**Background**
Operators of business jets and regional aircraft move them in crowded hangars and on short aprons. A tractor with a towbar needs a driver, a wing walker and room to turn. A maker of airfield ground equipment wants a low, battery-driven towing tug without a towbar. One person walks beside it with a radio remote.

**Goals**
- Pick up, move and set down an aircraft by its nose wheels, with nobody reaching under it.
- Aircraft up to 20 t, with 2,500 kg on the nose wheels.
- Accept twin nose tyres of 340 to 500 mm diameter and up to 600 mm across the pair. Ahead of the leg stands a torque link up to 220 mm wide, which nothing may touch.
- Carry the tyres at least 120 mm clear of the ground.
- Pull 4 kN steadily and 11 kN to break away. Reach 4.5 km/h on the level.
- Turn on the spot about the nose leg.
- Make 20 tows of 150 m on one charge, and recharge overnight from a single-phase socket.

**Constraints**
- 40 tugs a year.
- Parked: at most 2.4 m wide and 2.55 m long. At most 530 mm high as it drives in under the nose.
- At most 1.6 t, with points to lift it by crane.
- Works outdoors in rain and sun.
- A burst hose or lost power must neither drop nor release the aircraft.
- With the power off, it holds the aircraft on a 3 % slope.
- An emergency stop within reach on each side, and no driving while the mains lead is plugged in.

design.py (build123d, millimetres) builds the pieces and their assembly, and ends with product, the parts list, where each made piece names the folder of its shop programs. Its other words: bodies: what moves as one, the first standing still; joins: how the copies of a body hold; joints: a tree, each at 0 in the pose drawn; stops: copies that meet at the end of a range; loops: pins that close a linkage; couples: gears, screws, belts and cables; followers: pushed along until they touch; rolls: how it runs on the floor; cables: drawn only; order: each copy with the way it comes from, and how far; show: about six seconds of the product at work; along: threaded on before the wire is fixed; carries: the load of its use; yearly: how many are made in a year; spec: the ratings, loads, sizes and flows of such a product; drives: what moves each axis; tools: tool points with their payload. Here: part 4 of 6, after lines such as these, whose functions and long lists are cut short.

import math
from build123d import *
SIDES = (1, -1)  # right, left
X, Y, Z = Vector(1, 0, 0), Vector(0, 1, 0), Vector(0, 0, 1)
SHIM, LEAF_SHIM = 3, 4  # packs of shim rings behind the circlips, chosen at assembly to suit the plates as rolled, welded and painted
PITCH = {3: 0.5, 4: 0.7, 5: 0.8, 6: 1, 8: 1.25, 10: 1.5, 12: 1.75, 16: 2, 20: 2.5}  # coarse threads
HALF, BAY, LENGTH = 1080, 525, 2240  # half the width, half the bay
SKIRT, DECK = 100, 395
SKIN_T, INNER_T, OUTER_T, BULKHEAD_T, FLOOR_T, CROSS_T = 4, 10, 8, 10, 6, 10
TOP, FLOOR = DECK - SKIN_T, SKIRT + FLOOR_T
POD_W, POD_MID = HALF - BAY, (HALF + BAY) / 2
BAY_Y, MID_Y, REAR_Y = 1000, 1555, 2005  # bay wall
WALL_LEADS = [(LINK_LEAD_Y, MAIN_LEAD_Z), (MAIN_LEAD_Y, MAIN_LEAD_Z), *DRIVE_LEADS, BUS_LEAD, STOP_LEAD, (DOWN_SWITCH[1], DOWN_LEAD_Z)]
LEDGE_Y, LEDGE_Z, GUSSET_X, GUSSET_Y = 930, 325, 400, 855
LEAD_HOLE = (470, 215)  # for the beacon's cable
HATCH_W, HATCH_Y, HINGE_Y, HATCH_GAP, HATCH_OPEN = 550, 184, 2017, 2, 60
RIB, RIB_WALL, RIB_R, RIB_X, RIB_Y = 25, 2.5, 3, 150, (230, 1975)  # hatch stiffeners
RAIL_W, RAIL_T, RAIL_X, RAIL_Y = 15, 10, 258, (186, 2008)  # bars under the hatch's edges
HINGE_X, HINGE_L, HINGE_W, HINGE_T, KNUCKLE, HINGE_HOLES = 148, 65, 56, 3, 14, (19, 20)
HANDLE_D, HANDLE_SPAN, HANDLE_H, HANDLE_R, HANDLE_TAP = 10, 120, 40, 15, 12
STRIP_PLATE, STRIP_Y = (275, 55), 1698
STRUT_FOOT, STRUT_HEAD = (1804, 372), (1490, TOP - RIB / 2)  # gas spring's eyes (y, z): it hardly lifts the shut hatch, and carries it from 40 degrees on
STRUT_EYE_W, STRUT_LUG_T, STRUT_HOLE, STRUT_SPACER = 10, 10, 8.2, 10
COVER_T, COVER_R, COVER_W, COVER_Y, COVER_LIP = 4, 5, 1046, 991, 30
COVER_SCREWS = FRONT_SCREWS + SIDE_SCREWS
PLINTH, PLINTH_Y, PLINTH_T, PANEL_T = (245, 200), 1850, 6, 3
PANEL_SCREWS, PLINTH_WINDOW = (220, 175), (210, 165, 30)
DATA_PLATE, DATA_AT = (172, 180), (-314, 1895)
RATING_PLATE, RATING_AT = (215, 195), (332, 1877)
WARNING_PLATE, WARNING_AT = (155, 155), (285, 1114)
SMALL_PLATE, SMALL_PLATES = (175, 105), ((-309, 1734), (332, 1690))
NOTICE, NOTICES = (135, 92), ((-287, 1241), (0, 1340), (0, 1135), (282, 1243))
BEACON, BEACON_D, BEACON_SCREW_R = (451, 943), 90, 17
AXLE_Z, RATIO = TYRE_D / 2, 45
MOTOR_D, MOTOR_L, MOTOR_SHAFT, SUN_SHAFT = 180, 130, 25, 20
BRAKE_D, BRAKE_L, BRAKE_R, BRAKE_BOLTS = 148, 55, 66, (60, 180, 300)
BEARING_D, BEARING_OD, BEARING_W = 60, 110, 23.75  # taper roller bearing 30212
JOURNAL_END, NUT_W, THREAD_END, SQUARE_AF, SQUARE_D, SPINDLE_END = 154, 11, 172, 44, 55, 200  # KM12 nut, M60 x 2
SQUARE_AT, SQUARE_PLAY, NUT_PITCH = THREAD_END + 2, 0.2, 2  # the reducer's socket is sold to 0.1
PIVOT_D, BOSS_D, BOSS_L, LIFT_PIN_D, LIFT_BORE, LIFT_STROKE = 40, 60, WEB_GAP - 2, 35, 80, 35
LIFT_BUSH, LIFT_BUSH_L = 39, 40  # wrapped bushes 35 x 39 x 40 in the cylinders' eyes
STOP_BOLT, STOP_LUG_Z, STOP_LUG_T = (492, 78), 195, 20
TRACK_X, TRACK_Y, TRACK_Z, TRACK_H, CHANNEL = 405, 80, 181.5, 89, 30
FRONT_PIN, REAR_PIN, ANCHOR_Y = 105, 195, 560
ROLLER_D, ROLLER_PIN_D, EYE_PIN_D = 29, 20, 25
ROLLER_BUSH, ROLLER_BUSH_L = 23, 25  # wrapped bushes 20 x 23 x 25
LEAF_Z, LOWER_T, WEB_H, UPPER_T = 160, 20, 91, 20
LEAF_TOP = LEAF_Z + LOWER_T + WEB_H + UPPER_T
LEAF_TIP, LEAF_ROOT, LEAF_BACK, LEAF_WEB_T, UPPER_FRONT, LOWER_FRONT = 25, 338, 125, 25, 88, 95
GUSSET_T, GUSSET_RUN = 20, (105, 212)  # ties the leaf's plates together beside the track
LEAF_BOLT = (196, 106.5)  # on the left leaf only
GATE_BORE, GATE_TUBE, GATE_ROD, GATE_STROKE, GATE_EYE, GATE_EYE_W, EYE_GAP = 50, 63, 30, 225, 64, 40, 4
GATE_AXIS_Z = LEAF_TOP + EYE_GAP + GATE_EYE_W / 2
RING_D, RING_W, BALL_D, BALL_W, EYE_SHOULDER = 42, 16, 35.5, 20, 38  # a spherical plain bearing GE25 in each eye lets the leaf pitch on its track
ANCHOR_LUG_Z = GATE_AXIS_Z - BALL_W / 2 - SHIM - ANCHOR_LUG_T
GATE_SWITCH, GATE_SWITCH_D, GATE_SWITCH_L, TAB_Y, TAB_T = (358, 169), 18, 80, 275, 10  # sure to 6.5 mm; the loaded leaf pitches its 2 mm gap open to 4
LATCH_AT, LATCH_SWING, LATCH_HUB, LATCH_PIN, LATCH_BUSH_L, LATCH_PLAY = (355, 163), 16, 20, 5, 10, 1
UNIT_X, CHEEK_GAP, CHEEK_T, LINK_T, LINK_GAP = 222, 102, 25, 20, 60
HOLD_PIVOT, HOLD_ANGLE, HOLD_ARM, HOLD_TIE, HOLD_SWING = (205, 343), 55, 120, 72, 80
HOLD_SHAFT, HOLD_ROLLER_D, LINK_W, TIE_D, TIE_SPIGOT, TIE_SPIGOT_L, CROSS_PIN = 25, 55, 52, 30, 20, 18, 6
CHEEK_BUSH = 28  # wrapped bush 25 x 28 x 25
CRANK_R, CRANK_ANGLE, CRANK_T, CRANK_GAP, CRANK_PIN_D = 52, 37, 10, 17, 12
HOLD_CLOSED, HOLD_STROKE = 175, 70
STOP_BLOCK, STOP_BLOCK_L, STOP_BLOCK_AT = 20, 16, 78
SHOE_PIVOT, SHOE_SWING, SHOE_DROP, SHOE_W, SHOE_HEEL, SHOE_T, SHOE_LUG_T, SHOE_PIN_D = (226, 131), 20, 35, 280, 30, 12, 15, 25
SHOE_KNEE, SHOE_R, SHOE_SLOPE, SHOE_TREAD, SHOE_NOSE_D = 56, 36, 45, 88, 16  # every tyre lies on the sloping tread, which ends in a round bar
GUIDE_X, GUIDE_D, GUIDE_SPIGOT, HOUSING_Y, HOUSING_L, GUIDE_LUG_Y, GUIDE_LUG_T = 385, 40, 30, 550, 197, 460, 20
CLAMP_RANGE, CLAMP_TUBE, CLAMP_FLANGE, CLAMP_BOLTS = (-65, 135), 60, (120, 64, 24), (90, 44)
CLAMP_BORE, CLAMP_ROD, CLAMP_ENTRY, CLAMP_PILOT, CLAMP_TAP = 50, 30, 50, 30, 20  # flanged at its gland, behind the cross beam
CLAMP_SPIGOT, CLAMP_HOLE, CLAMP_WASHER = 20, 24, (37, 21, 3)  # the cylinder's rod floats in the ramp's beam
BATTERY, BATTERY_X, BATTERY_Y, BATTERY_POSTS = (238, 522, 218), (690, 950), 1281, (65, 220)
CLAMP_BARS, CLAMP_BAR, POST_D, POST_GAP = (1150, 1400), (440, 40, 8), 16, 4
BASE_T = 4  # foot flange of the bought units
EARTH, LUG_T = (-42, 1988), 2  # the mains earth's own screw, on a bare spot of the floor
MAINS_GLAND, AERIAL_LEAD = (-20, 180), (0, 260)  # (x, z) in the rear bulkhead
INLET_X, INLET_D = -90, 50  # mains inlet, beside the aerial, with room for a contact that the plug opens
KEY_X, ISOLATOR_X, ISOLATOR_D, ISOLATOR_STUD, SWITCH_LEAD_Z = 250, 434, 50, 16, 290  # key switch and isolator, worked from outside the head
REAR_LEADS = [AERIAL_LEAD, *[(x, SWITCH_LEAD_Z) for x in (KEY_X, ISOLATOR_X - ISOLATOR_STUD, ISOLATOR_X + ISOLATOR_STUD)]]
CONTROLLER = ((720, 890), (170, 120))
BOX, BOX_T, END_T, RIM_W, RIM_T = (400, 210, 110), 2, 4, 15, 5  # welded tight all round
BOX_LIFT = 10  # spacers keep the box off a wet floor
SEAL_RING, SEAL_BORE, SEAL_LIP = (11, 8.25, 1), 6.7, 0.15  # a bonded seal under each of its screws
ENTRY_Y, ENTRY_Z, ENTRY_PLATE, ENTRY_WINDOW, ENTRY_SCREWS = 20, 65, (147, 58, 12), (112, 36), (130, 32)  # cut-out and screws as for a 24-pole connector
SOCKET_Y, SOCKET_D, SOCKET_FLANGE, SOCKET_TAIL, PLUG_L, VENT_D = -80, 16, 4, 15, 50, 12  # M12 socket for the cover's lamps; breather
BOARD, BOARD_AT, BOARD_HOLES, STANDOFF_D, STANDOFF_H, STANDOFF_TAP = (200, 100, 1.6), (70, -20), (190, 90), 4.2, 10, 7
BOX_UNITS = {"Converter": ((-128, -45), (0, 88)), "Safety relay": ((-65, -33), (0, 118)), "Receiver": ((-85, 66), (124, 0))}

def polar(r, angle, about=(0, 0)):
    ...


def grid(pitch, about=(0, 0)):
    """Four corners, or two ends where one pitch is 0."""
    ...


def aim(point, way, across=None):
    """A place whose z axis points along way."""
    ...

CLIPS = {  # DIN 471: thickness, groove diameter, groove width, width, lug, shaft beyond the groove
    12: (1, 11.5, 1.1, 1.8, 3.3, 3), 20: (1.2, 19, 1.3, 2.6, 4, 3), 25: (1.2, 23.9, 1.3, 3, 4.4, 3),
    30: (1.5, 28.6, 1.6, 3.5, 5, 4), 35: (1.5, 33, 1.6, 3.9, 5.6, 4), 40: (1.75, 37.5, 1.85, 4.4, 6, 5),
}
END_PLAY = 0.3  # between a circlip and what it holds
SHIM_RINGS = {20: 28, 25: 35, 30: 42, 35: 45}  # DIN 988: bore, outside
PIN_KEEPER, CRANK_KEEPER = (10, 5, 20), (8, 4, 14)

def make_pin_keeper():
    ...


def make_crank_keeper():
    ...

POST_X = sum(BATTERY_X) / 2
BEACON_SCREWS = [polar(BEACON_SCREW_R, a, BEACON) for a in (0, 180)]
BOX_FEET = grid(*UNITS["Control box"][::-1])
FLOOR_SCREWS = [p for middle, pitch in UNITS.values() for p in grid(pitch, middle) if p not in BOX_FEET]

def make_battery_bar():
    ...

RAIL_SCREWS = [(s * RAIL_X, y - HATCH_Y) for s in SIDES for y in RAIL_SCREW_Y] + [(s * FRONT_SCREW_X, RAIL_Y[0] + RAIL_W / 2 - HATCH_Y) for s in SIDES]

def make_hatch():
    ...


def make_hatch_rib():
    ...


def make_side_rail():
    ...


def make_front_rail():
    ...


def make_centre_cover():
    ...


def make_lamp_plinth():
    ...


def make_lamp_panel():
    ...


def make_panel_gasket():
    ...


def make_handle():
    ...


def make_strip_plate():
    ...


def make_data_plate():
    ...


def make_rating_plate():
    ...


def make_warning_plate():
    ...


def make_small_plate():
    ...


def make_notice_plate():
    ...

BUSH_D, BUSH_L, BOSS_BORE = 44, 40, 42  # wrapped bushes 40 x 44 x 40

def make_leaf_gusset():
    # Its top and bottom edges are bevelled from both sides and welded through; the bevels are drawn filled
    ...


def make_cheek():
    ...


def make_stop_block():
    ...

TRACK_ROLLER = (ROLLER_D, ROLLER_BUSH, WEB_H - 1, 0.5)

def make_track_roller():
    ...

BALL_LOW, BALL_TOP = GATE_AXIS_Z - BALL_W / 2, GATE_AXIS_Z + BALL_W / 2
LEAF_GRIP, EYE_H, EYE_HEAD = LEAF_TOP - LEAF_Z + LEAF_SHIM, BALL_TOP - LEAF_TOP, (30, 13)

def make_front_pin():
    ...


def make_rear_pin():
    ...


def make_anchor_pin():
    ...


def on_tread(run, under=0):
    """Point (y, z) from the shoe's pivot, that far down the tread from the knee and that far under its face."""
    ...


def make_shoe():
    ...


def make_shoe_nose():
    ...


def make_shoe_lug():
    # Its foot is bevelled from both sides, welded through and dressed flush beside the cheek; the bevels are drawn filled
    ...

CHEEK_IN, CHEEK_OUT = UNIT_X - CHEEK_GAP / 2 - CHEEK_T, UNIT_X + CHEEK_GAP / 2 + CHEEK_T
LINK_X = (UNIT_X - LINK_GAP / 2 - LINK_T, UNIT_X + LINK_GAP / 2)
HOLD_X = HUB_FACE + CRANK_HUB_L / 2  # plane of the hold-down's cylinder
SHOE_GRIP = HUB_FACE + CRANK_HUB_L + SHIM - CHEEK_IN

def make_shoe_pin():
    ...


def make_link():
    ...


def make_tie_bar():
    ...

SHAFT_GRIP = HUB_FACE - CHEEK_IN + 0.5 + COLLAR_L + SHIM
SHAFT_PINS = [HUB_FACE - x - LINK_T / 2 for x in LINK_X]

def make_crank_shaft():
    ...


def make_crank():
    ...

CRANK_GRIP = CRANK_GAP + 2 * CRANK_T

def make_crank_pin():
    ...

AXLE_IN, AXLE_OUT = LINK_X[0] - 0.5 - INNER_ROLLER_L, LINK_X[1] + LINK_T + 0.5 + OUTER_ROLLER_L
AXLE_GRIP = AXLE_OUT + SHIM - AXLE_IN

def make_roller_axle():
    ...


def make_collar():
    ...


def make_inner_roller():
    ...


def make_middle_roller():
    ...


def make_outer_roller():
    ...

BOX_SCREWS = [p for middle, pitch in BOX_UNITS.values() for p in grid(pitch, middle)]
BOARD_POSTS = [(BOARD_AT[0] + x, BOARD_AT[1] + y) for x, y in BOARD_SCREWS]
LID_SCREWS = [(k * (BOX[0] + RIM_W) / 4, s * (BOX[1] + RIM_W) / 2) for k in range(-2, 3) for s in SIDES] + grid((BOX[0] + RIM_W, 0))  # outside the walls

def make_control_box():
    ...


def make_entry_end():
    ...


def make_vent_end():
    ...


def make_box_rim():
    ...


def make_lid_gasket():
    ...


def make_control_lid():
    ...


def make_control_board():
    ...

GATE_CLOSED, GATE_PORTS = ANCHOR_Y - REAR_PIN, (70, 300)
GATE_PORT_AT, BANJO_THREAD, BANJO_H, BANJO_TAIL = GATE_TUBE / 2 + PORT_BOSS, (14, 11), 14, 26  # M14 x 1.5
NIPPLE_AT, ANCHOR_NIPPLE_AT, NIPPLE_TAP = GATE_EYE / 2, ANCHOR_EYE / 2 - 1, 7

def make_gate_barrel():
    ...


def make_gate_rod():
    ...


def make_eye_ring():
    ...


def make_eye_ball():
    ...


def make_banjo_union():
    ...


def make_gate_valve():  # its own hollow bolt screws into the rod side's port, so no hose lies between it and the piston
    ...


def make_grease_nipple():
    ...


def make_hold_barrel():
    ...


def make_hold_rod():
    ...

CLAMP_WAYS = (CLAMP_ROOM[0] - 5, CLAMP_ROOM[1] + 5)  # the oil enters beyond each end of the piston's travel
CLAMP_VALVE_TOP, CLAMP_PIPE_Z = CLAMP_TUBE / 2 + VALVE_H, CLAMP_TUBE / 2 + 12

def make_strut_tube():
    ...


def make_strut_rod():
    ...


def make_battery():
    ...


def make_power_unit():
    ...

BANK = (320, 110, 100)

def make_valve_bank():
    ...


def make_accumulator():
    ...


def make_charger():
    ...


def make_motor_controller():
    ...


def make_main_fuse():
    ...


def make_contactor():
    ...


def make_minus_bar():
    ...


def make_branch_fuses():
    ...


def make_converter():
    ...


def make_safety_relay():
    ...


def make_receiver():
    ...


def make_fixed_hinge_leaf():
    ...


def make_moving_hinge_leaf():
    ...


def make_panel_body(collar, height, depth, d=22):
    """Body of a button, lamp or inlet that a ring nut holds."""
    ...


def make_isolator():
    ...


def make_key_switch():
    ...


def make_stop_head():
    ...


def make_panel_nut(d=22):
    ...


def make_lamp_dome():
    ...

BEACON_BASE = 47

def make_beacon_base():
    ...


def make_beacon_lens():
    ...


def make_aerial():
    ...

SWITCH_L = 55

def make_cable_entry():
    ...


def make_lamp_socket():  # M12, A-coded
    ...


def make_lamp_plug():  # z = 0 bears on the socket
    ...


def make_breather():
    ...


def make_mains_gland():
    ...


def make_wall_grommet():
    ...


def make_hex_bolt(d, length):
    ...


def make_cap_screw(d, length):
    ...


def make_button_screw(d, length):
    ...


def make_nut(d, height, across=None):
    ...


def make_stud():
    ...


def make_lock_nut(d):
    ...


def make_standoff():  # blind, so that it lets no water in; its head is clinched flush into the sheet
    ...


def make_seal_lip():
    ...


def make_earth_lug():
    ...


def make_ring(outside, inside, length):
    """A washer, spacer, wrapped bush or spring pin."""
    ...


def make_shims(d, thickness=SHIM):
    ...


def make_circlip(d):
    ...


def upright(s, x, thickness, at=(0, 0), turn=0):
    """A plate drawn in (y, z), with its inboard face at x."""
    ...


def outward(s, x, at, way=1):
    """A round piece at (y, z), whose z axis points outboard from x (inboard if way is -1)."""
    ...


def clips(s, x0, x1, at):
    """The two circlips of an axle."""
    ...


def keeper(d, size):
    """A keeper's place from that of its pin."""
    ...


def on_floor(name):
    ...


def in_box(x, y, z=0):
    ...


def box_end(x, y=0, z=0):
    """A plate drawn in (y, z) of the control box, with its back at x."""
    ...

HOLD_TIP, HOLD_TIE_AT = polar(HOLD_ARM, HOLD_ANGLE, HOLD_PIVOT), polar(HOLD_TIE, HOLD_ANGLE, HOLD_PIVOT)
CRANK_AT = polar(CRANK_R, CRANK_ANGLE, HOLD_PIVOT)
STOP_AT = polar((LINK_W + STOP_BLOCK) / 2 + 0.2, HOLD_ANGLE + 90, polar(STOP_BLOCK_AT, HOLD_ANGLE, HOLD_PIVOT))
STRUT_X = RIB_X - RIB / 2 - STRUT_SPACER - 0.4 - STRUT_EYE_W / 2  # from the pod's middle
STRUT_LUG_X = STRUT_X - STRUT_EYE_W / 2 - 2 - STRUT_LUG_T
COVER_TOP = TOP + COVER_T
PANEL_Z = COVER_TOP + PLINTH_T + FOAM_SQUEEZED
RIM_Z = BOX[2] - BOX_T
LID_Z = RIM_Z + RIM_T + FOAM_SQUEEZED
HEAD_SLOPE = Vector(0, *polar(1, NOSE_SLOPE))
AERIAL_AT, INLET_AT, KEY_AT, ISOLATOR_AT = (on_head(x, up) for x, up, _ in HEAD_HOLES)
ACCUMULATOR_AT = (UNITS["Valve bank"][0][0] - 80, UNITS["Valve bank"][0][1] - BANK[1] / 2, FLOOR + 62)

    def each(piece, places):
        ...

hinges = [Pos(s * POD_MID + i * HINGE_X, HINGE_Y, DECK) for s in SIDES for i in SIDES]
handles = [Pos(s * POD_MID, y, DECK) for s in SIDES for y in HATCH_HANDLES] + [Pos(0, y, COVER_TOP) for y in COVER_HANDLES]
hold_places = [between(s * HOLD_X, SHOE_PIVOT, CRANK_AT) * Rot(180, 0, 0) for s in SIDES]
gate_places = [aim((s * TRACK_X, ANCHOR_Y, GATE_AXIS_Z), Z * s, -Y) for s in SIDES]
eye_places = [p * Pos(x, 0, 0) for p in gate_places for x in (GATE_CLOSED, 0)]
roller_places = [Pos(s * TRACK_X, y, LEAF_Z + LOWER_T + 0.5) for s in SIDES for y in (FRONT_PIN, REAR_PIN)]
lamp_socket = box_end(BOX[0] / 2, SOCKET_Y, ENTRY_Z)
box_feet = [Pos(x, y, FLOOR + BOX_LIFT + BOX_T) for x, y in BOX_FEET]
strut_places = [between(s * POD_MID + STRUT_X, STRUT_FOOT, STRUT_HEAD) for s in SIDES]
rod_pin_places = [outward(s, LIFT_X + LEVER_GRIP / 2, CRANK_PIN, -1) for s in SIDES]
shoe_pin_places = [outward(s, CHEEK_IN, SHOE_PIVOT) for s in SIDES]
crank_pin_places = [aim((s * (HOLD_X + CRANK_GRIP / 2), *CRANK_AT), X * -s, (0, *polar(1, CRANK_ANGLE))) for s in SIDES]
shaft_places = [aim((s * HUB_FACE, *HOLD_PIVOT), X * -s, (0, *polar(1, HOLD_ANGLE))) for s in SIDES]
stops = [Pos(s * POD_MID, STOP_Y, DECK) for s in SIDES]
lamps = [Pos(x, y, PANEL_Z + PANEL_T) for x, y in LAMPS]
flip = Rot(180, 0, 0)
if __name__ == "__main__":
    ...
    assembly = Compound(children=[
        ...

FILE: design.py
        *each(make_leaf_gusset(), [upright(s, LEAF_ROOT, GUSSET_T, (sum(GUSSET_RUN) / 2, LEAF_Z + LOWER_T + WEB_H / 2)) for s in SIDES]),  # Leaf gusset
        Pos(-LEAF_BOLT[0], LEAF_BOLT[1], LEAF_TOP) * make_ring(37, 13, 3),  # Leaf washer-1
        Pos(-LEAF_BOLT[0], LEAF_BOLT[1], LEAF_TOP + 3) * make_hex_bolt(12, 20),  # Leaf bolt-1
        *each(make_cheek(), [upright(s, x, CHEEK_T) for s in SIDES for x in (CHEEK_IN, CHEEK_OUT - CHEEK_T)]),  # Cheek
        *each(make_stop_block(), [upright(s, x, STOP_BLOCK_L, STOP_AT, HOLD_ANGLE) for s in SIDES for x in (CHEEK_IN + CHEEK_T, CHEEK_OUT - CHEEK_T - STOP_BLOCK_L)]),  # Stop block
        *each(make_ring(CHEEK_BUSH, HOLD_SHAFT, CHEEK_T), [outward(s, x, HOLD_PIVOT) for s in SIDES for x in (CHEEK_IN, CHEEK_OUT - CHEEK_T)]),  # Cheek bush
        *each(make_track_roller(), roller_places),  # Track roller
        *each(make_ring(ROLLER_BUSH, ROLLER_PIN_D, ROLLER_BUSH_L), [p * Pos(0, 0, z) for p in roller_places for z in (0, TRACK_ROLLER[2] - ROLLER_BUSH_L)]),  # Roller bush
        *each(make_front_pin(), [Pos(s * TRACK_X, FRONT_PIN, LEAF_TOP) * flip for s in SIDES]),  # Front pin
        *each(make_rear_pin(), [Pos(s * TRACK_X, REAR_PIN, LEAF_TOP + EYE_H) * flip for s in SIDES]),  # Rear pin
        *each(make_shims(ROLLER_PIN_D, LEAF_SHIM), [Pos(s * TRACK_X, y, LEAF_Z - LEAF_SHIM) for s in SIDES for y in (FRONT_PIN, REAR_PIN)]),  # Roller shim
        *each(make_circlip(ROLLER_PIN_D), [Pos(s * TRACK_X, y, LEAF_Z - LEAF_SHIM - END_PLAY) * flip for s in SIDES for y in (FRONT_PIN, REAR_PIN)]),  # Roller circlip
        *each(make_shims(EYE_PIN_D, BALL_LOW - LEAF_TOP), [Pos(s * TRACK_X, REAR_PIN, LEAF_TOP) for s in SIDES]),  # Eye shim
        *each(make_gate_barrel(), gate_places),  # Gate barrel
        *each(make_gate_rod(), gate_places),  # Gate rod
        *each(make_eye_ring(), eye_places),  # Eye ring
        *each(make_eye_ball(), eye_places),  # Eye ball
        *each(make_banjo_union(), [outward(s, TRACK_X + GATE_PORT_AT, (ANCHOR_Y - GATE_PORTS[0], GATE_AXIS_Z)) for s in SIDES]),  # Banjo union
        *each(make_gate_valve(), [outward(s, TRACK_X + GATE_PORT_AT, (ANCHOR_Y - GATE_PORTS[1], GATE_AXIS_Z)) for s in SIDES]),  # Gate valve
        *each(make_grease_nipple(), [p * aim(at, way) for p in gate_places for at, way in (((GATE_CLOSED, -NIPPLE_AT, 0), -Y), ((-ANCHOR_NIPPLE_AT, 0, 0), -X))]),  # Grease nipple
        *each(make_anchor_pin(), [Pos(s * TRACK_X, ANCHOR_Y, ANCHOR_LUG_Z) for s in SIDES]),  # Anchor pin
        *each(make_shims(EYE_PIN_D), [Pos(s * TRACK_X, ANCHOR_Y, z) for s in SIDES for z in (BALL_LOW - SHIM, BALL_TOP)]),  # Anchor shim
        *each(make_circlip(EYE_PIN_D), [Pos(s * TRACK_X, ANCHOR_Y, BALL_TOP + SHIM + END_PLAY) for s in SIDES]),  # Anchor circlip
        *each(make_shoe(), [Pos(s * UNIT_X, *SHOE_PIVOT) for s in SIDES]),  # Shoe
        *each(make_shoe_nose(), [Pos(s * UNIT_X, *SHOE_PIVOT) * aim((0, *on_tread(SHOE_TREAD, SHOE_NOSE_D / 2)), X) for s in SIDES]),  # Shoe nose
        *each(make_shoe_lug(), [upright(s, x, SHOE_LUG_T, SHOE_PIVOT) for s in SIDES for x in (LINK_X[0], LINK_X[1] + LINK_T - SHOE_LUG_T)]),  # Shoe lug
        *each(make_shoe_pin(), shoe_pin_places),  # Shoe pin
        *each(make_pin_keeper(), [p * keeper(d, PIN_KEEPER) for pair in zip(rod_pin_places, shoe_pin_places) for p, d in zip(pair, (LIFT_PIN_D, SHOE_PIN_D))]),  # Pin keeper
        *each(make_shims(SHOE_PIN_D), [p * Pos(0, 0, SHOE_GRIP - SHIM) for p in shoe_pin_places]),  # Shoe shim
        *each(make_circlip(SHOE_PIN_D), [outward(s, CHEEK_IN + SHOE_GRIP + END_PLAY, SHOE_PIVOT) for s in SIDES]),  # Shoe circlip
        *each(make_link(), [upright(s, x, LINK_T, HOLD_PIVOT, HOLD_ANGLE) for s in SIDES for x in LINK_X]),  # Link
        *each(make_tie_bar(), [outward(s, UNIT_X - LINK_GAP / 2, HOLD_TIE_AT) for s in SIDES]),  # Tie bar
        *each(make_roller_axle(), [outward(s, AXLE_IN, HOLD_TIP) for s in SIDES]),  # Roller axle
        *each(make_shims(HOLD_SHAFT), [outward(s, AXLE_OUT, HOLD_TIP) for s in SIDES]),  # Axle shim
        *each(make_circlip(HOLD_SHAFT), [p for s in SIDES for p in clips(s, AXLE_IN, AXLE_IN + AXLE_GRIP, HOLD_TIP)]),  # Axle circlip
        *each(make_inner_roller(), [outward(s, AXLE_IN, HOLD_TIP) for s in SIDES]),  # Inner roller
        *each(make_middle_roller(), [outward(s, UNIT_X - LINK_GAP / 2 + 0.5, at) for s in SIDES for at in (HOLD_TIP, HOLD_PIVOT)]),  # Middle roller
        *each(make_outer_roller(), [outward(s, AXLE_OUT, HOLD_TIP, -1) for s in SIDES]),  # Outer roller
        *each(make_crank_shaft(), shaft_places),  # Crank shaft
        *each(make_crank(), [upright(s, x, CRANK_T, HOLD_PIVOT, CRANK_ANGLE) for s in SIDES for x in (HOLD_X - CRANK_GRIP / 2, HOLD_X + CRANK_GAP / 2)]),  # Crank
        *each(make_ring(CROSS_PIN, 3.6, 50), [p * aim((0, -25, z), Y) for p in shaft_places for z in SHAFT_PINS]),  # Cross pin
        *each(make_collar(), [outward(s, CHEEK_IN - 0.5, HOLD_PIVOT, -1) for s in SIDES]),  # Collar
        *each(make_shims(HOLD_SHAFT), [p * Pos(0, 0, SHAFT_GRIP - SHIM) for p in shaft_places]),  # Shaft shim
        *each(make_circlip(HOLD_SHAFT), [p * Pos(0, 0, SHAFT_GRIP + END_PLAY) for p in shaft_places]),  # Shaft circlip
        *each(make_hold_barrel(), hold_places),  # Hold barrel
        *each(make_hold_rod(), [p * Pos(math.dist(SHOE_PIVOT, CRANK_AT) - HOLD_CLOSED, 0, 0) for p in hold_places]),  # Hold rod
        *each(make_crank_pin(), crank_pin_places),  # Crank pin
        *each(make_crank_keeper(), [p * keeper(CRANK_PIN_D, CRANK_KEEPER) for p in crank_pin_places]),  # Crank keeper
        *each(make_circlip(CRANK_PIN_D), [outward(s, HOLD_X - CRANK_GRIP / 2 - END_PLAY, CRANK_AT, -1) for s in SIDES]),  # Crank circlip

        *each(make_battery(), [Pos(s * x, BATTERY_Y, FLOOR) for s in SIDES for x in BATTERY_X]),  # Battery
        *each(make_battery_bar(), [Pos(s * POST_X, y, FLOOR + BATTERY[2]) for s in SIDES for y in CLAMP_BARS]),  # Battery bar
        *each(make_cap_screw(8, 25), [Pos(s * POST_X, y, FLOOR + BATTERY[2] + CLAMP_BAR[2]) for s in SIDES for y in CLAMP_BARS]),  # Battery screw
        *each(make_motor_controller(), [Pos(s * CONTROLLER[0][0], CONTROLLER[0][1], FLOOR) for s in SIDES]),  # Motor controller
        *each(make_cap_screw(6, 10), [Pos(s * x, y, FLOOR + BASE_T) for s in SIDES for x, y in grid(CONTROLLER[1], CONTROLLER[0])]),  # Controller screw
        on_floor("Power unit") * make_power_unit(),  # Power unit-1
        on_floor("Valve bank") * make_valve_bank(),  # Valve bank-1
        aim(ACCUMULATOR_AT, -Y) * make_accumulator(),  # Accumulator-1
        on_floor("Charger") * make_charger(),  # Charger-1
        on_floor("Main fuse") * make_main_fuse(),  # Main fuse-1
        on_floor("Contactor") * make_contactor(),  # Contactor-1
        on_floor("Minus bar") * make_minus_bar(),  # Minus bar-1
        on_floor("Branch fuses") * make_branch_fuses(),  # Branch fuses-1
        *each(make_cap_screw(6, 10), [Pos(x, y, FLOOR + BASE_T) for x, y in FLOOR_SCREWS]),  # Floor screw
        *each(make_ring(12, 6.4, BOX_LIFT), [Pos(x, y, FLOOR) for x, y in BOX_FEET]),  # Box spacer
        *each(make_ring(*SEAL_RING), box_feet),  # Seal ring
        *each(make_seal_lip(), box_feet),  # Seal lip
        *each(make_cap_screw(6, 20), [p * Pos(0, 0, SEAL_RING[2]) for p in box_feet]),  # Box screw
        Pos(*EARTH, FLOOR) * make_earth_lug(),  # Earth lug-1
        Pos(*EARTH, FLOOR + LUG_T) * make_cap_screw(6, 8),  # Earth screw-1
        in_box(0, 0, -BOX_T) * make_control_box(),  # Control box-1
        box_end(BOX[0] / 2 - END_T) * make_entry_end(),  # Entry end-1
        box_end(-BOX[0] / 2) * make_vent_end(),  # Vent end-1
        in_box(0, 0, RIM_Z) * make_box_rim(),  # Box rim-1
        in_box(0, 0, RIM_Z + RIM_T) * make_lid_gasket(),  # Lid gasket-1
        in_box(0, 0, LID_Z) * make_control_lid(),  # Control lid-1
        *each(make_button_screw(4, 10), [in_box(x, y, LID_Z + BOX_T) for x, y in LID_SCREWS]),  # Lid screw
        box_end(BOX[0] / 2, ENTRY_Y, ENTRY_Z) * make_cable_entry(),  # Cable entry-1
        *each(make_cap_screw(4, 16), [box_end(BOX[0] / 2 + ENTRY_PLATE[2], *at) for at in grid(ENTRY_SCREWS, (ENTRY_Y, ENTRY_Z))]),  # Entry screw
        box_end(-BOX[0] / 2, 0, ENTRY_Z) * flip * make_breather(),  # Breather-1
        lamp_socket * make_lamp_socket(),  # Lamp socket-1
        lamp_socket * Pos(0, 0, -END_T) * flip * make_nut(SOCKET_D, 3, 19),  # Socket nut-1
        lamp_socket * Pos(0, 0, SOCKET_FLANGE) * make_lamp_plug(),  # Lamp plug-1
        in_box(*BOX_UNITS["Converter"][0]) * make_converter(),  # Converter-1
        in_box(*BOX_UNITS["Safety relay"][0]) * make_safety_relay(),  # Safety relay-1
        in_box(*BOX_UNITS["Receiver"][0]) * make_receiver(),  # Receiver-1
        *each(make_stud(), [in_box(x, y, -BOX_T) for x, y in BOX_SCREWS]),  # Box stud
        *each(make_nut(4, 3.2), [in_box(x, y, BASE_T) for x, y in BOX_SCREWS]),  # Box nut
        *each(make_standoff(), [in_box(x, y, -BOX_T) for x, y in BOARD_POSTS]),  # Standoff
        in_box(*BOARD_AT, STANDOFF_H) * make_control_board(),  # Control board-1
        *each(make_cap_screw(3, 6), [in_box(x, y, STANDOFF_H + BOARD[2]) for x, y in BOARD_POSTS]),  # Board screw
        aim(AERIAL_AT, HEAD_SLOPE) * make_aerial(),  # Aerial-1
        aim(AERIAL_AT - HEAD_SLOPE * SKIN_T, -HEAD_SLOPE) * make_nut(12, 6),  # Aerial nut-1
        aim(INLET_AT, HEAD_SLOPE) * make_panel_body(INLET_D + 16, 12, 40, INLET_D),  # Mains inlet-1
        aim(INLET_AT - HEAD_SLOPE * SKIN_T, -HEAD_SLOPE) * make_panel_nut(INLET_D),  # Inlet nut-1
        aim(KEY_AT, HEAD_SLOPE) * make_key_switch(),  # Key switch-1
        aim(KEY_AT - HEAD_SLOPE * SKIN_T, -HEAD_SLOPE) * make_panel_nut(),  # Key nut-1
        aim(ISOLATOR_AT, HEAD_SLOPE) * make_isolator(),  # Isolator-1
        aim(ISOLATOR_AT - HEAD_SLOPE * SKIN_T, -HEAD_SLOPE) * make_panel_nut(ISOLATOR_D),  # Isolator nut-1
        *each(make_wall_grommet(), [outward(s, BAY, at) for s in SIDES for at in WALL_LEADS] + [aim((x, y, z), Y) for y, leads in ((BAY_Y, [LEAD_HOLE]), (REAR_Y, REAR_LEADS)) for x, z in leads]),  # Wall grommet
        aim((MAINS_GLAND[0], REAR_Y + CROSS_T, MAINS_GLAND[1]), Y) * make_mains_gland(),  # Mains gland-1

        *each(make_hatch(), [Pos(s * POD_MID, HATCH_Y, TOP) for s in SIDES]),  # Hatch
        *each(make_hatch_rib(), [aim((s * POD_MID + i * RIB_X, RIB_Y[0], TOP - RIB / 2), Y) for s in SIDES for i in SIDES]),  # Hatch rib
        *each(make_side_rail(), [aim((s * POD_MID + i * RAIL_X, RAIL_Y[0], TOP - RAIL_T / 2), Y) for s in SIDES for i in SIDES]),  # Side rail
        *each(make_front_rail(), [aim((s * POD_MID, RAIL_Y[0] + RAIL_W / 2, TOP - RAIL_T / 2), X) for s in SIDES]),  # Front rail
        *each(make_button_screw(5, 12), [Pos(s * POD_MID + x, HATCH_Y + y, DECK) for s in SIDES for x, y in RAIL_SCREWS]),  # Rail screw
        *each(make_fixed_hinge_leaf(), hinges),  # Fixed hinge leaf
        *each(make_moving_hinge_leaf(), hinges),  # Moving hinge leaf
        *each(make_button_screw(5, 16), [p * Pos(j * HINGE_HOLES[1], HINGE_HOLES[0], HINGE_T) for p in hinges for j in SIDES]),  # Skin screw
        *each(make_button_screw(5, 16), [p * Pos(j * HINGE_HOLES[1], -HINGE_HOLES[0], HINGE_T) for p in hinges for j in SIDES]),  # Hinge screw
        *each(make_lock_nut(5), [p * Pos(j * HINGE_HOLES[1], -HINGE_HOLES[0], -SKIN_T) * flip for p in hinges for j in SIDES]),  # Hinge nut
        *each(make_lock_nut(5), [p * Pos(j * HINGE_HOLES[1], HINGE_HOLES[0], -SKIN_T) * flip for p in hinges for j in SIDES]),  # Skin nut
        *each(make_handle(), handles),  # Handle
        *each(make_button_screw(5, 12), [Pos(p.position.X + j * HANDLE_SPAN / 2, p.position.Y, TOP) * flip for p in handles for j in SIDES]),  # Handle screw
        *each(make_strip_plate(), [Pos(s * POD_MID, STRIP_Y, DECK) for s in SIDES]),  # Strip plate
        *each(make_strut_tube(), strut_places),  # Strut tube
        *each(make_strut_rod(), strut_places),  # Strut rod
        *each(make_ring(16, 8.4, 1.6), [aim((s * POD_MID + STRUT_LUG_X + STRUT_LUG_T, *STRUT_FOOT), X) for s in SIDES]),  # Strut washer
        *each(make_ring(16, 8.4, STRUT_SPACER), [aim((s * POD_MID + RIB_X - RIB / 2, *STRUT_HEAD), -X) for s in SIDES]),  # Strut spacer
        *each(make_cap_screw(8, 35), [aim((s * POD_MID + STRUT_X + STRUT_EYE_W / 2 + 0.2, *STRUT_FOOT), X) for s in SIDES]),  # Lower strut screw
        *each(make_cap_screw(8, 60), [aim((s * POD_MID + STRUT_X - STRUT_EYE_W / 2 - 0.2, *STRUT_HEAD), -X) for s in SIDES]),  # Upper strut screw
        *each(make_lock_nut(8), [aim((s * POD_MID + x, *at), way) for s in SIDES for x, at, way in ((STRUT_LUG_X, STRUT_FOOT, -X), (RIB_X + RIB / 2, STRUT_HEAD, X))]),  # Strut nut
        Pos(0, COVER_Y, TOP) * make_centre_cover(),  # Centre cover-1
        *each(make_button_screw(6, 16), [Pos(x, y, COVER_TOP) for x, y in COVER_SCREWS]),  # Cover screw
        Pos(0, PLINTH_Y, COVER_TOP) * make_lamp_plinth(),  # Lamp plinth-1
        Pos(0, PLINTH_Y, COVER_TOP + PLINTH_T) * make_panel_gasket(),  # Panel gasket-1
        Pos(0, PLINTH_Y, PANEL_Z) * make_lamp_panel(),  # Lamp panel-1
        *each(make_button_screw(4, 10), [Pos(x, y, PANEL_Z + PANEL_T) for x, y in grid(PANEL_SCREWS, (0, PLINTH_Y))]),  # Panel screw
        *each(make_panel_body(52, 14, 40), lamps),  # Lamp body
        *each(make_lamp_dome(), [p * Pos(0, 0, 14) for p in lamps]),  # Lamp dome
        *each(make_panel_nut(), [p * Pos(0, 0, -PANEL_T) * flip for p in lamps]),  # Lamp nut
        Pos(*DATA_AT, COVER_TOP) * make_data_plate(),  # Data plate-1
        Pos(*RATING_AT, COVER_TOP) * make_rating_plate(),  # Rating plate-1
        Pos(*WARNING_AT, COVER_TOP) * make_warning_plate(),  # Warning plate-1
        *each(make_small_plate(), [Pos(x, y, COVER_TOP) for x, y in SMALL_PLATES]),  # Small plate
        *each(make_notice_plate(), [Pos(x, y, COVER_TOP) for x, y in NOTICES]),  # Notice plate
        *each(make_panel_body(29.5, 11, 47), stops),  # Stop body
        *each(make_stop_head(), [p * Pos(0, 0, 11) for p in stops]),  # Stop head
        *each(make_panel_nut(), [p * Pos(0, 0, -SKIN_T) * flip for p in stops]),  # Stop ring
        Pos(*BEACON, LEDGE_Z + CROSS_T) * make_beacon_base(),  # Beacon base-1
        Pos(*BEACON, LEDGE_Z + CROSS_T + BEACON_BASE) * make_beacon_lens(),  # Beacon lens-1
        *each(make_cap_screw(5, 20), [Pos(x, y, LEDGE_Z) * flip for x, y in BEACON_SCREWS]),  # Beacon screw
    ])


# The product; side 1 is the right, side 2 the left

S355, SHAFT_STEEL, ALLOY_STEEL, STAINLESS, ALUMINIUM = "structural steel S355", "hardened shaft steel", "alloy steel 42CrMo4", "stainless steel 304", "aluminium 5052-H32"
WEAR_STEEL = "wear steel 450 HB"  # the leaves slide and roll on their tracks under the wheel's load
FINE_STEEL = "fine-grain structural steel S460"  # for the stress at the holes of the cradle's arms and beam
ORANGE, BLACK, GREY = "#f2600c paint", "#17181a paint", "#3b3a39 paint"
BOTH = ((1, 1, "right"), (2, -1, "left"))
PER_SIDE = {  # copies on each side, where there are more than one
    "Pod bulkhead": 3, "Cleat": 2, "Lift web": 2, "Battery post": 2, "Gutter block": 3, "Carrier side": 2, "Foot bolt": 8, "Cleat bolt": 4, "Spindle screw": 6, "Motor screw": 4,
    "Brake screw": 3, "Bearing cup": 2, "Bearing cone": 2, "Reducer screw": 6, "Castor screw": 4, "Lift lever": 2, "Pivot bush": 2, "Lock screw": 2, "Pin keeper": 2,
    "Pad screw": 4, "Guide bush": 2, "Cheek": 2, "Stop block": 2, "Cheek bush": 2, "Track roller": 2, "Roller bush": 4, "Roller shim": 2,
    "Corner strap": 2, "Barrel bush": 2, "Latch bush": 2, "Latch pin": 2, "Eye ring": 2, "Eye ball": 2, "Grease nipple": 2, "Anchor shim": 2, "Side rail": 2, "Rail screw": len(RAIL_SCREWS),
    "Roller circlip": 2, "Shoe lug": 2, "Link": 2, "Axle circlip": 2, "Middle roller": 2, "Crank": 2, "Cross pin": 2, "Battery": 2,
    "Battery bar": 2, "Battery screw": 2, "Controller screw": 4, "Hatch rib": 2, "Fixed hinge leaf": 2, "Moving hinge leaf": 2, "Skin screw": 4, "Hinge screw": 4,
    "Hinge nut": 4, "Skin nut": 4, "Handle": 2, "Handle screw": 4, "Strut nut": 2,
}


def side(n, *names):
    return [f"{name}-{(n - 1) * PER_SIDE.get(name, 1) + k + 1}" for name in names for k in range(PER_SIDE.get(name, 1))]


def both(*names):
    return side(1, *names) + side(2, *names)


def run(name, last, first=1):
    return [f"{name}-{k}" for k in range(first, last + 1)]


def made(material, finish, *names):
    return {name: {"folder": name.lower().replace(" ", "_"), "material": material, "finish": finish} for name in names}

def standard(what, *names, **more):
    return {name: {"bought": what, **more} for name in names}


def unit(what, material, finish, grams, **more):
    """A bought unit; grams gives the mass of each of its parts."""
    return {name: {"bought": what, "material": material, "finish": finish, "grams": g, **more} for name, g in grams.items()}


def thread(male, d, start, end, pitch=None):
    return {"male": male, "d": d, "pitch": pitch or PITCH[d], "from": list(start), "to": list(end)}


def circlip(d, grams, *names):
    t, root, width, *_ = CLIPS[d]
    return unit(f"shaft circlip DIN 471 {d} x {t}, groove {root} x {width}", "spring steel", "blackened spring steel", dict.fromkeys(names, grams), flexible=True)


def shims(d, thickness, grams, *names):
    return unit(f"pack of shim rings DIN 988 {d} x {SHIM_RINGS[d]}, {thickness:g} thick in all", "steel", "zinc steel", dict.fromkeys(names, grams))


def wrapped_bush(inside, outside, length, grams, *names):
    return unit(f"wrapped composite bush {inside} x {outside} x {length}", "mild steel strip with sintered bronze and PTFE lining", "tin-plated steel", dict.fromkeys(names, grams))


GATE_CYLINDER = f"hydraulic cylinder {GATE_BORE}/{GATE_ROD} x {GATE_STROKE}, 210 bar, eyes bored {RING_D}"
HOLD_CYLINDER = f"hydraulic cylinder 32/16 x {HOLD_STROKE}, 210 bar, with eyes"
LIFT_CYLINDER = f"hydraulic cylinder {LIFT_BORE}/45 x {LIFT_STROKE}, 210 bar, with eyes and an 8:1 counterbalance valve on its ports"
CLAMP_CYLINDER = f"hydraulic cylinder {CLAMP_BORE}/{CLAMP_ROD} x {CLAMP_RANGE[1] - CLAMP_RANGE[0]}, 210 bar, front flange, with a load-holding valve piped to both ends"
GAS_SPRING = "gas spring with eyes 10/22, stroke 170, 500 N, damped both ways, with a stop tube that locks it open"
MOTOR = "permanent-magnet traction motor 48 V 2.5 kW from 2550 to 3825 rpm, 24 N m peak, flanged, IP65"
STOP_BUTTON = "emergency stop mushroom, red 40 mm head, for a 22 mm hole, 2 NC contacts 24 V"
LAMP, BEACON_LAMP, HINGE = "LED dome lamp 24 V 1 W, green, 50 mm, for a 22 mm hole", "LED beacon 24 V 5 W with buzzer, red, 90 mm", "butt hinge 65 x 56 x 3, black"
BONDED_SEAL = "bonded seal M6, 6.7 x 11 x 1, nitrile, 400 bar"
PANEL_NUT = [thread(False, 22, (0, 0, 0), (0, 0, 6), 1.5)]
PORT_THREAD = [thread(True, BANJO_THREAD[0], (0, 0, 0), (0, 0, 2 - BANJO_THREAD[1]), 1.5)]

PIECES = {
    **made(S355, ORANGE, "Inner wall", "Outer wall", "Nose skin", "Head skin", "Centre skin", "Pod bulkhead", "Hatch seat", "Pod floor", "Battery frame", "Castor shelf", "Strut lug", "Cleat", "Bay wall", "Ledge",
           "Mid bulkhead", "Rear bulkhead", "Centre floor", "Lift web", "Rest pad", "Battery post", "Sling lug", "Latch peg"),
    **made("mild steel S235", ORANGE, "Gutter", "Cover block", "Gutter block"),
    **made(ALUMINIUM, ORANGE, "Centre cover", "Lamp plinth"),
    **made(ALUMINIUM, BLACK, "Lamp panel"),
    **made(S355, BLACK, "Carrier side", "Front foot", "Rear foot", "Motor mount", "Wheel hub", "Lift lever", "Pivot boss", "Track block", "Corner strap",
           "Track root", "Stop lug", "Guide lug", "Slotted lug", "Arm cap", "Anchor post", "Anchor lug", "Switch tab", "Ramp tab", "Latch hook", "Latch weight", "Battery bar"),
    **made(S355, GREY, "Ramp", "Ramp beam", "Inner rib", "Outer rib", "Guide housing", "Leaf gusset", "Cheek", "Stop block", "Shoe", "Shoe nose", "Shoe lug", "Link", "Pin keeper"),
    **made(FINE_STEEL, BLACK, "Cross beam", "Side arm"),
    **made(WEAR_STEEL, BLACK, "Inner strip", "Outer strip"),
    **made(WEAR_STEEL, GREY, "Right top plate", "Left top plate", "Right bottom plate", "Left bottom plate", "Leaf web"),
    **made(S355, "blackened steel", "Crank shaft", "Crank", "Crank keeper"),
    **made("steel C45", "blackened steel", "Collar", "Inner roller", "Middle roller", "Outer roller"),
    **made("steel C45", "zinc steel", "Tie bar"),
    **made(ALLOY_STEEL, "zinc steel", "Spindle", "Track roller", "Front pin", "Rear pin", "Anchor pin", "Pivot pin", "Lift anchor pin", "Lift rod pin", "Shoe pin", "Crank pin", "Latch shaft"),
    **made(SHAFT_STEEL, "chrome", "Guide rod", "Roller axle"),
    **made("acetal (POM)", "white plastic", "Right pad", "Left pad"),
    **made(ALUMINIUM, "#22384c paint", "Hatch"),
    **made("aluminium 6063-T6", "#22384c paint", "Hatch rib"),
    **made("aluminium 6063-T6", "aluminium", "Side rail", "Front rail"),
    **made(STAINLESS, "stainless steel", "Handle"),
    **made(ALUMINIUM, "aluminium", "Strip plate", "Data plate", "Rating plate", "Small plate"),
    **made(ALUMINIUM, "white paint", "Warning plate"),
    **made("brass C260", "brass", "Notice plate"),
    **made("steel DC01", "light grey paint", "Control box", "Control lid"),
    **made("mild steel S235", "light grey paint", "Entry end", "Vent end", "Box rim"),
    **made("foam", "black rubber", "Lid gasket", "Panel gasket"),
    **made("FR4", "green", "Control board"),

    **unit(MOTOR, "aluminium, copper and steel", "dark grey paint", {"Motor stator": 11500},
           threads=[thread(False, 6, (*polar(BRAKE_R, a), -MOTOR_L), (*polar(BRAKE_R, a), 16 - MOTOR_L)) for a in BRAKE_BOLTS]),
    **unit(MOTOR, "steel", "steel", {"Motor rotor": 6200}),
    **unit(f"two-stage planetary reducer {RATIO}:1 for a wheel hub, 1200 N m, greased for life", "steel", "dark grey paint", {"Reducer ring": 6000, "Reducer carrier": 4500, "Reducer sun": 350}),
    **unit("spring-applied brake 20 N m, 24 V, enclosed IP66, with hand release, bore 25, 148 x 54.9", "steel", "zinc steel", {"Brake body": 3785, "Brake disc": 415}),
    **unit("magnetic motor encoder 5 V, 64 pulses, sealed IP67, bore 12", "aluminium", "black plastic", {"Encoder body": 190, "Encoder ring": 40}),
    **unit("taper roller bearing 30212, 60 x 110 x 23.75", "bearing steel", "steel", {"Bearing cup": 290, "Bearing cone": 590}),
    **unit("rotary shaft seal 90 x 110 x 12, type A, nbr", "rubber NBR", "black rubber", {"Hub seal": 83}),
    **unit("press-on solid tyre 13 x 5 x 8 inch, polyurethane on a steel band, 1900 kg", "polyurethane on steel", "black rubber", {"Tyre": 11000}),
    **unit("self-locking bearing nut KM12, M60 x 2", "steel", "steel", {"Spindle nut": 170}, threads=[thread(False, BEARING_D, (0, 0, 0), (0, 0, NUT_W), NUT_PITCH)]),
    **unit("parallel key DIN6885 A 6 x 6 x 25, steel C45", "steel C45", "steel", {"Sun key": 7}),
    **unit("parallel key DIN6885 A 8 x 7 x 20, steel C45", "steel C45", "steel", {"Brake key": 8}),
    **unit("heavy swivel castor 200 x 50, polyurethane, 700 kg", "steel", "zinc steel", {"Castor plate": 1300, "Castor fork": 1900}),
    **unit("heavy swivel castor 200 x 50, polyurethane, 700 kg", "polyurethane on cast iron", "#7a3a1c plastic", {"Castor wheel": 3600}),
    **wrapped_bush(PIVOT_D, BUSH_D, BUSH_L, 79, "Pivot bush", "Guide bush"), **wrapped_bush(LIFT_PIN_D, LIFT_BUSH, LIFT_BUSH_L, 70, "Barrel bush", "Rod bush"),
    **wrapped_bush(HOLD_SHAFT, CHEEK_BUSH, CHEEK_T, 23, "Cheek bush"), **wrapped_bush(ROLLER_PIN_D, ROLLER_BUSH, ROLLER_BUSH_L, 19, "Roller bush"), **wrapped_bush(ROLLER_PIN_D, ROLLER_BUSH, LATCH_BUSH_L, 8, "Latch bush"),
    **unit("spherical plain bearing GE25ES-2RS, 25 x 42 x 20, sealed, with grease groove", "bearing steel", "blackened steel", {"Eye ring": 60, "Eye ball": 60}),
    **unit("slotted spring pin ISO 8752 6 x 50, heavy duty, 26.04 kN", "spring steel", "blackened steel", {"Cross pin": 7}),
    **unit("slotted spring pin ISO 8752 5 x 40, heavy duty, 17.54 kN", "spring steel", "blackened steel", {"Latch pin": 3.7}),
    **shims(ROLLER_PIN_D, LEAF_SHIM, 9, "Roller shim"), **shims(EYE_PIN_D, SHIM, 11, "Anchor shim", "Shoe shim", "Axle shim", "Shaft shim"), **shims(EYE_PIN_D, BALL_LOW - LEAF_TOP, 51, "Eye shim"),
    **shims(GUIDE_SPIGOT, SHIM, 16, "Guide shim"), **shims(LIFT_PIN_D, SHIM, 15, "Lift shim"),
    **circlip(LIFT_PIN_D, 4, "Lift rod circlip"), **circlip(GUIDE_SPIGOT, 3.3, "Guide circlip"), **circlip(CLAMP_SPIGOT, 1.3, "Clamp circlip"),
    **circlip(HOLD_SHAFT, 1.9, "Anchor circlip", "Axle circlip", "Shaft circlip", "Shoe circlip"), **circlip(ROLLER_PIN_D, 1.3, "Roller circlip"), **circlip(CRANK_PIN_D, 0.5, "Crank circlip"),

    **unit(GATE_CYLINDER, "steel", ORANGE, {"Gate barrel": 3900},
           threads=[thread(False, BANJO_THREAD[0], (x, GATE_PORT_AT, 0), (x, GATE_PORT_AT - BANJO_THREAD[1], 0), 1.5) for x in GATE_PORTS]
           + [thread(False, 6, (-ANCHOR_NIPPLE_AT, 0, 0), (NIPPLE_TAP - ANCHOR_NIPPLE_AT, 0, 0))]),
    **unit(GATE_CYLINDER, "steel", ORANGE, {"Gate rod": 2700}, threads=[thread(False, 6, (GATE_CLOSED, -NIPPLE_AT, 0), (GATE_CLOSED, NIPPLE_TAP - NIPPLE_AT, 0))]),
    **unit("pilot-operated check valve 4:1 on a banjo bolt M14 x 1.5, 350 bar, with built-in thermal relief set to 180 bar, yellow zinc", "steel", "brass", {"Gate valve": 330}, threads=PORT_THREAD),
    **unit("banjo tee union with hollow bolt M14 x 1.5, 250 bar, yellow zinc", "steel", "brass", {"Banjo union": 70}, threads=PORT_THREAD),
    **unit("pressure sensor 24 V, 0 to 250 bar, 0 to 10 V, IP67, M14 x 1.5", "stainless steel", "stainless steel", {"Grip sensor": 70}, threads=PORT_THREAD),
    **unit("grease nipple M6, DIN 71412 A, straight", "steel", "zinc steel", {"Grease nipple": 3.1}, threads=[thread(True, 6, (0, 0, 0), (0, 0, -5.5))]),
    **unit(HOLD_CYLINDER, "steel", BLACK, {"Hold barrel": 1100}), **unit(HOLD_CYLINDER, "steel", "chrome", {"Hold rod": 350}),
    **unit(LIFT_CYLINDER, "steel", ORANGE, {"Lift barrel": 6500}), **unit(LIFT_CYLINDER, "steel", "chrome", {"Lift rod": 4000}),
    **unit(CLAMP_CYLINDER, "steel", ORANGE, {"Clamp barrel": 4400},
           threads=[thread(False, BANJO_THREAD[0], (CLAMP_WAYS[0], 0, CLAMP_VALVE_TOP), (CLAMP_WAYS[0], 0, CLAMP_VALVE_TOP - BANJO_THREAD[1]), 1.5)]),
    **unit(CLAMP_CYLINDER, "steel", "chrome", {"Clamp rod": 2200}),
    **unit(GAS_SPRING, "steel", BLACK, {"Strut tube": 290}), **unit(GAS_SPRING, "steel", "chrome", {"Strut rod": 180}),
    **unit(f"spacer sleeve 16 x 8.4 x {STRUT_SPACER}", "steel", "zinc steel", {"Strut spacer": 11}), **unit(f"spacer sleeve 12 x 6.4 x {BOX_LIFT}", "steel", "zinc steel", {"Box spacer": 8}),
    **unit("hydraulic power unit 48 V 2.5 kW, 6 l/min, 200 bar, 6 l tank, with start relay, relief valve, filter and hand pump", "steel and aluminium", "dark grey paint", {"Power unit": 24000}),
    **unit("valve bank, four 4/3 solenoid valves 24 V 1.2 A with pilot checks, throttles, hand overrides, two reducing valves, two port relief valves and a pressure switch; "
           "the port that shuts the gates has no check and is open to the tank at rest", "steel", "blackened steel", {"Valve bank": 21000},
           threads=[thread(False, 18, (-80, -BANK[1] / 2, 62), (-80, 16 - BANK[1] / 2, 62), 1.5)]),
    **unit("diaphragm accumulator 0.5 l, 210 bar, M18 x 1.5", "steel", BLACK, {"Accumulator": 2200}, threads=[thread(True, 18, (0, 0, 0), (0, 0, -13), 1.5)]),

    **unit("sealed lead-gel battery 12 V 200 Ah, 522 x 238 x 218, M8 studs", "lead in ABS", "grey plastic", {"Battery": 62000}),
    **unit("traction motor controller 48 V 150 A, CAN, with key input and precharge, two-channel safe torque off and brake output, sealed IP65", "aluminium", "black plastic", {"Motor controller": 1700}),
    **unit("on-board charger 100-240 V to 48 V 20 A, IP66, with input fuse, drive-inhibit contact and lamp output", "aluminium", "aluminium", {"Charger": 3600}),
    **unit(f"battery isolator switch 48 V 250 A, lockable, IP66, for a {ISOLATOR_D} mm hole", "plastic and copper", "red plastic", {"Isolator": 350}, threads=[thread(True, ISOLATOR_D, (0, 0, 0), (0, 0, -14), 1.5)]),
    **unit(f"panel nut M{ISOLATOR_D} x 1.5", "plastic", "black plastic", {"Isolator nut": 6}, threads=[thread(False, ISOLATOR_D, (0, 0, 0), (0, 0, 6), 1.5)]),
    **unit("key switch 48 V 10 A, IP65, for a 22 mm hole", "plastic and brass", "black plastic", {"Key switch": 70}, threads=[thread(True, 22, (0, 0, 0), (0, 0, -14), 1.5)]),
    **unit("main fuse 80 V 160 A, slow, in its holder", "plastic", "black plastic", {"Main fuse": 200}),
    **unit("fuse block 58 V with a 30 A and a 10 A fuse", "plastic", "black plastic", {"Branch fuses": 140}),
    **unit(f"vehicle mains inlet 230 V 16 A with earth, lid and a separate 24 V contact that the plug opens, IP44, for a {INLET_D} mm hole", "plastic", "black plastic", {"Mains inlet": 150}, threads=[thread(True, INLET_D, (0, 0, 0), (0, 0, -14), 1.5)]),
    **unit(f"panel nut M{INLET_D} x 1.5", "plastic", "black plastic", {"Inlet nut": 6}, threads=[thread(False, INLET_D, (0, 0, 0), (0, 0, 6), 1.5)]),
    **unit("toothed ring terminal M6 for the earth wire", "brass", "nickel", {"Earth lug": 3}),
    **unit("blind self-clinching standoff M3 x 12, for a 4.2 hole", "steel", "zinc steel", {"Standoff": 1},
           threads=[thread(False, 3, (0, 0, BOX_T + STANDOFF_H), (0, 0, BOX_T + STANDOFF_H - STANDOFF_TAP))]),
    **unit(BONDED_SEAL, "zinc steel", "zinc steel", {"Seal ring": 0.32}), **unit(BONDED_SEAL, "rubber", "black rubber", {"Seal lip": 0.023}),
    **unit("cable gland plate IP66 with moulded gasket, 24 gripping membranes for 3 to 7 mm, for a 112 x 36 cut-out", "polyamide and TPE", "grey plastic", {"Cable entry": 90}),
    **unit("membrane breather M12 x 1.5, IP68, with O-ring", "polyamide", "grey plastic", {"Breather": 3}, threads=[thread(True, VENT_D, (0, 0, 0), (0, 0, -8), 1.5)]),
    **unit("panel socket M12, A-coded, 8 poles, IP67, 30 V 2 A, with O-ring and M16 x 1.5 shank", "brass", "nickel", {"Lamp socket": 21},
           threads=[thread(True, SOCKET_D, (0, 0, 0), (0, 0, -SOCKET_TAIL), 1.5), thread(False, 12, (0, 0, SOCKET_FLANGE), (0, 0, -5), 1)]),
    **unit("panel nut M16 x 1.5", "brass", "nickel", {"Socket nut": 3}, threads=[thread(False, SOCKET_D, (0, 0, 0), (0, 0, 3), 1.5)]),
    **unit("cable plug M12 A, 8 pins, straight, IP67, 30 V, 2 A", "plastic and brass", "black plastic", {"Lamp plug": 25}, threads=[thread(True, 12, (0, 0, 0), (0, 0, -7), 1)]),
    **unit("main contactor 48 V 250 A, coil 24 V 0.5 A, with mirror contact", "plastic and copper", "black plastic", {"Contactor": 900}),
    **unit("busbar 250 A with four M8 studs", "plastic and brass", "black plastic", {"Minus bar": 300}),
    **unit("DC converter 48 V to 24 V 10 A, fused", "aluminium", "aluminium", {"Converter": 350}),
    **unit("two-channel safety relay 24 V, four safety contacts, with feedback loop", "plastic", "yellow plastic", {"Safety relay": 250}),
    **unit("radio receiver 24 V, CAN, with two stop contacts", "plastic", "dark grey plastic", {"Receiver": 300}),
    **unit("puck aerial 433 MHz, M12 stud", "plastic", "black plastic", {"Aerial": 60}, threads=[thread(True, 12, (0, 0, 0), (0, 0, -14))]),
    **unit("inductive proximity switch M12 x 1, 24 V, 4 mm", "brass", "nickel", {"Lift switch": 30, "Ramp switch": 30}, threads=[thread(True, 12, (0, 0, 0), (0, 0, SWITCH_L - 8), 1)]),
    **unit("inductive proximity switch M18 x 1, 24 V, 8 mm", "brass", "nickel", {"Gate switch": 70}, threads=[thread(True, GATE_SWITCH_D, (0, 0, 0), (0, 0, GATE_SWITCH_L - 8), 1)]),
    **unit("thin lock nut M18 x 1", "brass", "nickel", {"Gate switch nut": 8}, threads=[thread(False, GATE_SWITCH_D, (0, 0, 0), (0, 0, 4), 1)]),
    **unit("rubber grommet for a 40 mm hole, 40 x 32, 3 mm panel", "rubber", "black rubber", {"Arm grommet": 7}, flexible=True),
    **unit("push-in rubber cable bush for a 22 mm hole, bore 14, 10 mm panel", "rubber", "black rubber", {"Wall grommet": 5}),
    **unit(STOP_BUTTON, "plastic", "black plastic", {"Stop body": 45}, threads=[thread(True, 22, (0, 0, 0), (0, 0, -14), 1.5)]),
    **unit(STOP_BUTTON, "plastic", "red plastic", {"Stop head": 15}),
    **unit(LAMP, "plastic", "dark grey plastic", {"Lamp body": 40}, threads=[thread(True, 22, (0, 0, 0), (0, 0, -14), 1.5)]),
    **unit(LAMP, "polycarbonate", "#5fbf95 plastic", {"Lamp dome": 15}),
    **unit("panel nut M22 x 1.5", "plastic", "black plastic", {"Stop ring": 3, "Lamp nut": 3, "Key nut": 3}, threads=PANEL_NUT),
    **unit(BEACON_LAMP, "plastic", "black plastic", {"Beacon base": 220}, threads=[thread(False, 5, (s * BEACON_SCREW_R, 0, 0), (s * BEACON_SCREW_R, 0, 12)) for s in SIDES]),
    **unit(BEACON_LAMP, "polycarbonate", "#a80f1c plastic", {"Beacon lens": 130}),
    **unit(HINGE, "steel", BLACK, {"Fixed hinge leaf": 85, "Moving hinge leaf": 55}),

    **standard("ISO4017 M16x30", "Foot bolt", finish="zinc steel"), **standard("ISO4017 M12x25", "Cleat bolt"), **standard("ISO4017 M20x60", "Stop bolt", finish="zinc steel"), **standard("ISO4017 M12x20", "Leaf bolt"),
    **unit("large washer ISO 7093 M12, 13 x 37 x 3", "steel", "blackened steel", {"Leaf washer": 22}),
    **standard("ISO4762 M12x35", "Spindle screw"), **standard("ISO4762 M10x30", "Reducer screw", "Motor screw"), **standard("ISO4762 M10x20", "Castor screw"),
    **standard("ISO4762 M8x60", "Upper strut screw"), **standard("ISO4762 M8x35", "Lower strut screw"), **standard("ISO4762 M8x25", "Battery screw"), **standard("ISO4762 M8x40", "Clamp screw"),
    **standard("ISO4762 M6x70", "Brake screw"), **standard("ISO4762 M6x10", "Controller screw", "Floor screw"), **standard("ISO4762 M6x8", "Earth screw"), **standard("ISO4762 M5x20", "Beacon screw"),
    **standard("ISO4762 M6x20", "Box screw", "Lock screw"), **standard("ISO7380 M6x16", "Cover screw"), **standard("ISO7089 M20", "Clamp washer"),
    **standard("STUD M4x12", "Box stud"), **standard("ISO4032 M4", "Box nut"), **standard("ISO4762 M3x6", "Board screw"), **standard("ISO10642 M6x12", "Pad screw"),
    **standard("ISO7380 M5x12", "Handle screw"), **standard("ISO7380 M5x12", "Rail screw", finish="zinc steel"), **standard("ISO7380 M5x16", "Hinge screw", "Skin screw"), **standard("ISO7380 M4x10", "Panel screw", "Lid screw"), **standard("ISO4762 M4x16", "Entry screw"),
    **standard("ISO4035 M20", "Stop nut"), **standard("ISO4035 M12", "Aerial nut"), **standard("ISO4035 M12x1", "Switch nut"), **standard("ISO7040 M5", "Hinge nut", "Skin nut"), **standard("ISO7040 M8", "Strut nut"),
    **standard("ISO7089 M8", "Strut washer"), **standard("GLAND M16", "Mains gland"),
}
PIECES["Stop lug"]["threads"] = [thread(False, 20, (0, 0, 0), (0, 0, STOP_LUG_T))]


def leaf_plates(hand):
    return [f"{hand.title()} top plate-1", f"{hand.title()} bottom plate-1"]


PADS = ["Right pad-1", "Left pad-1"]
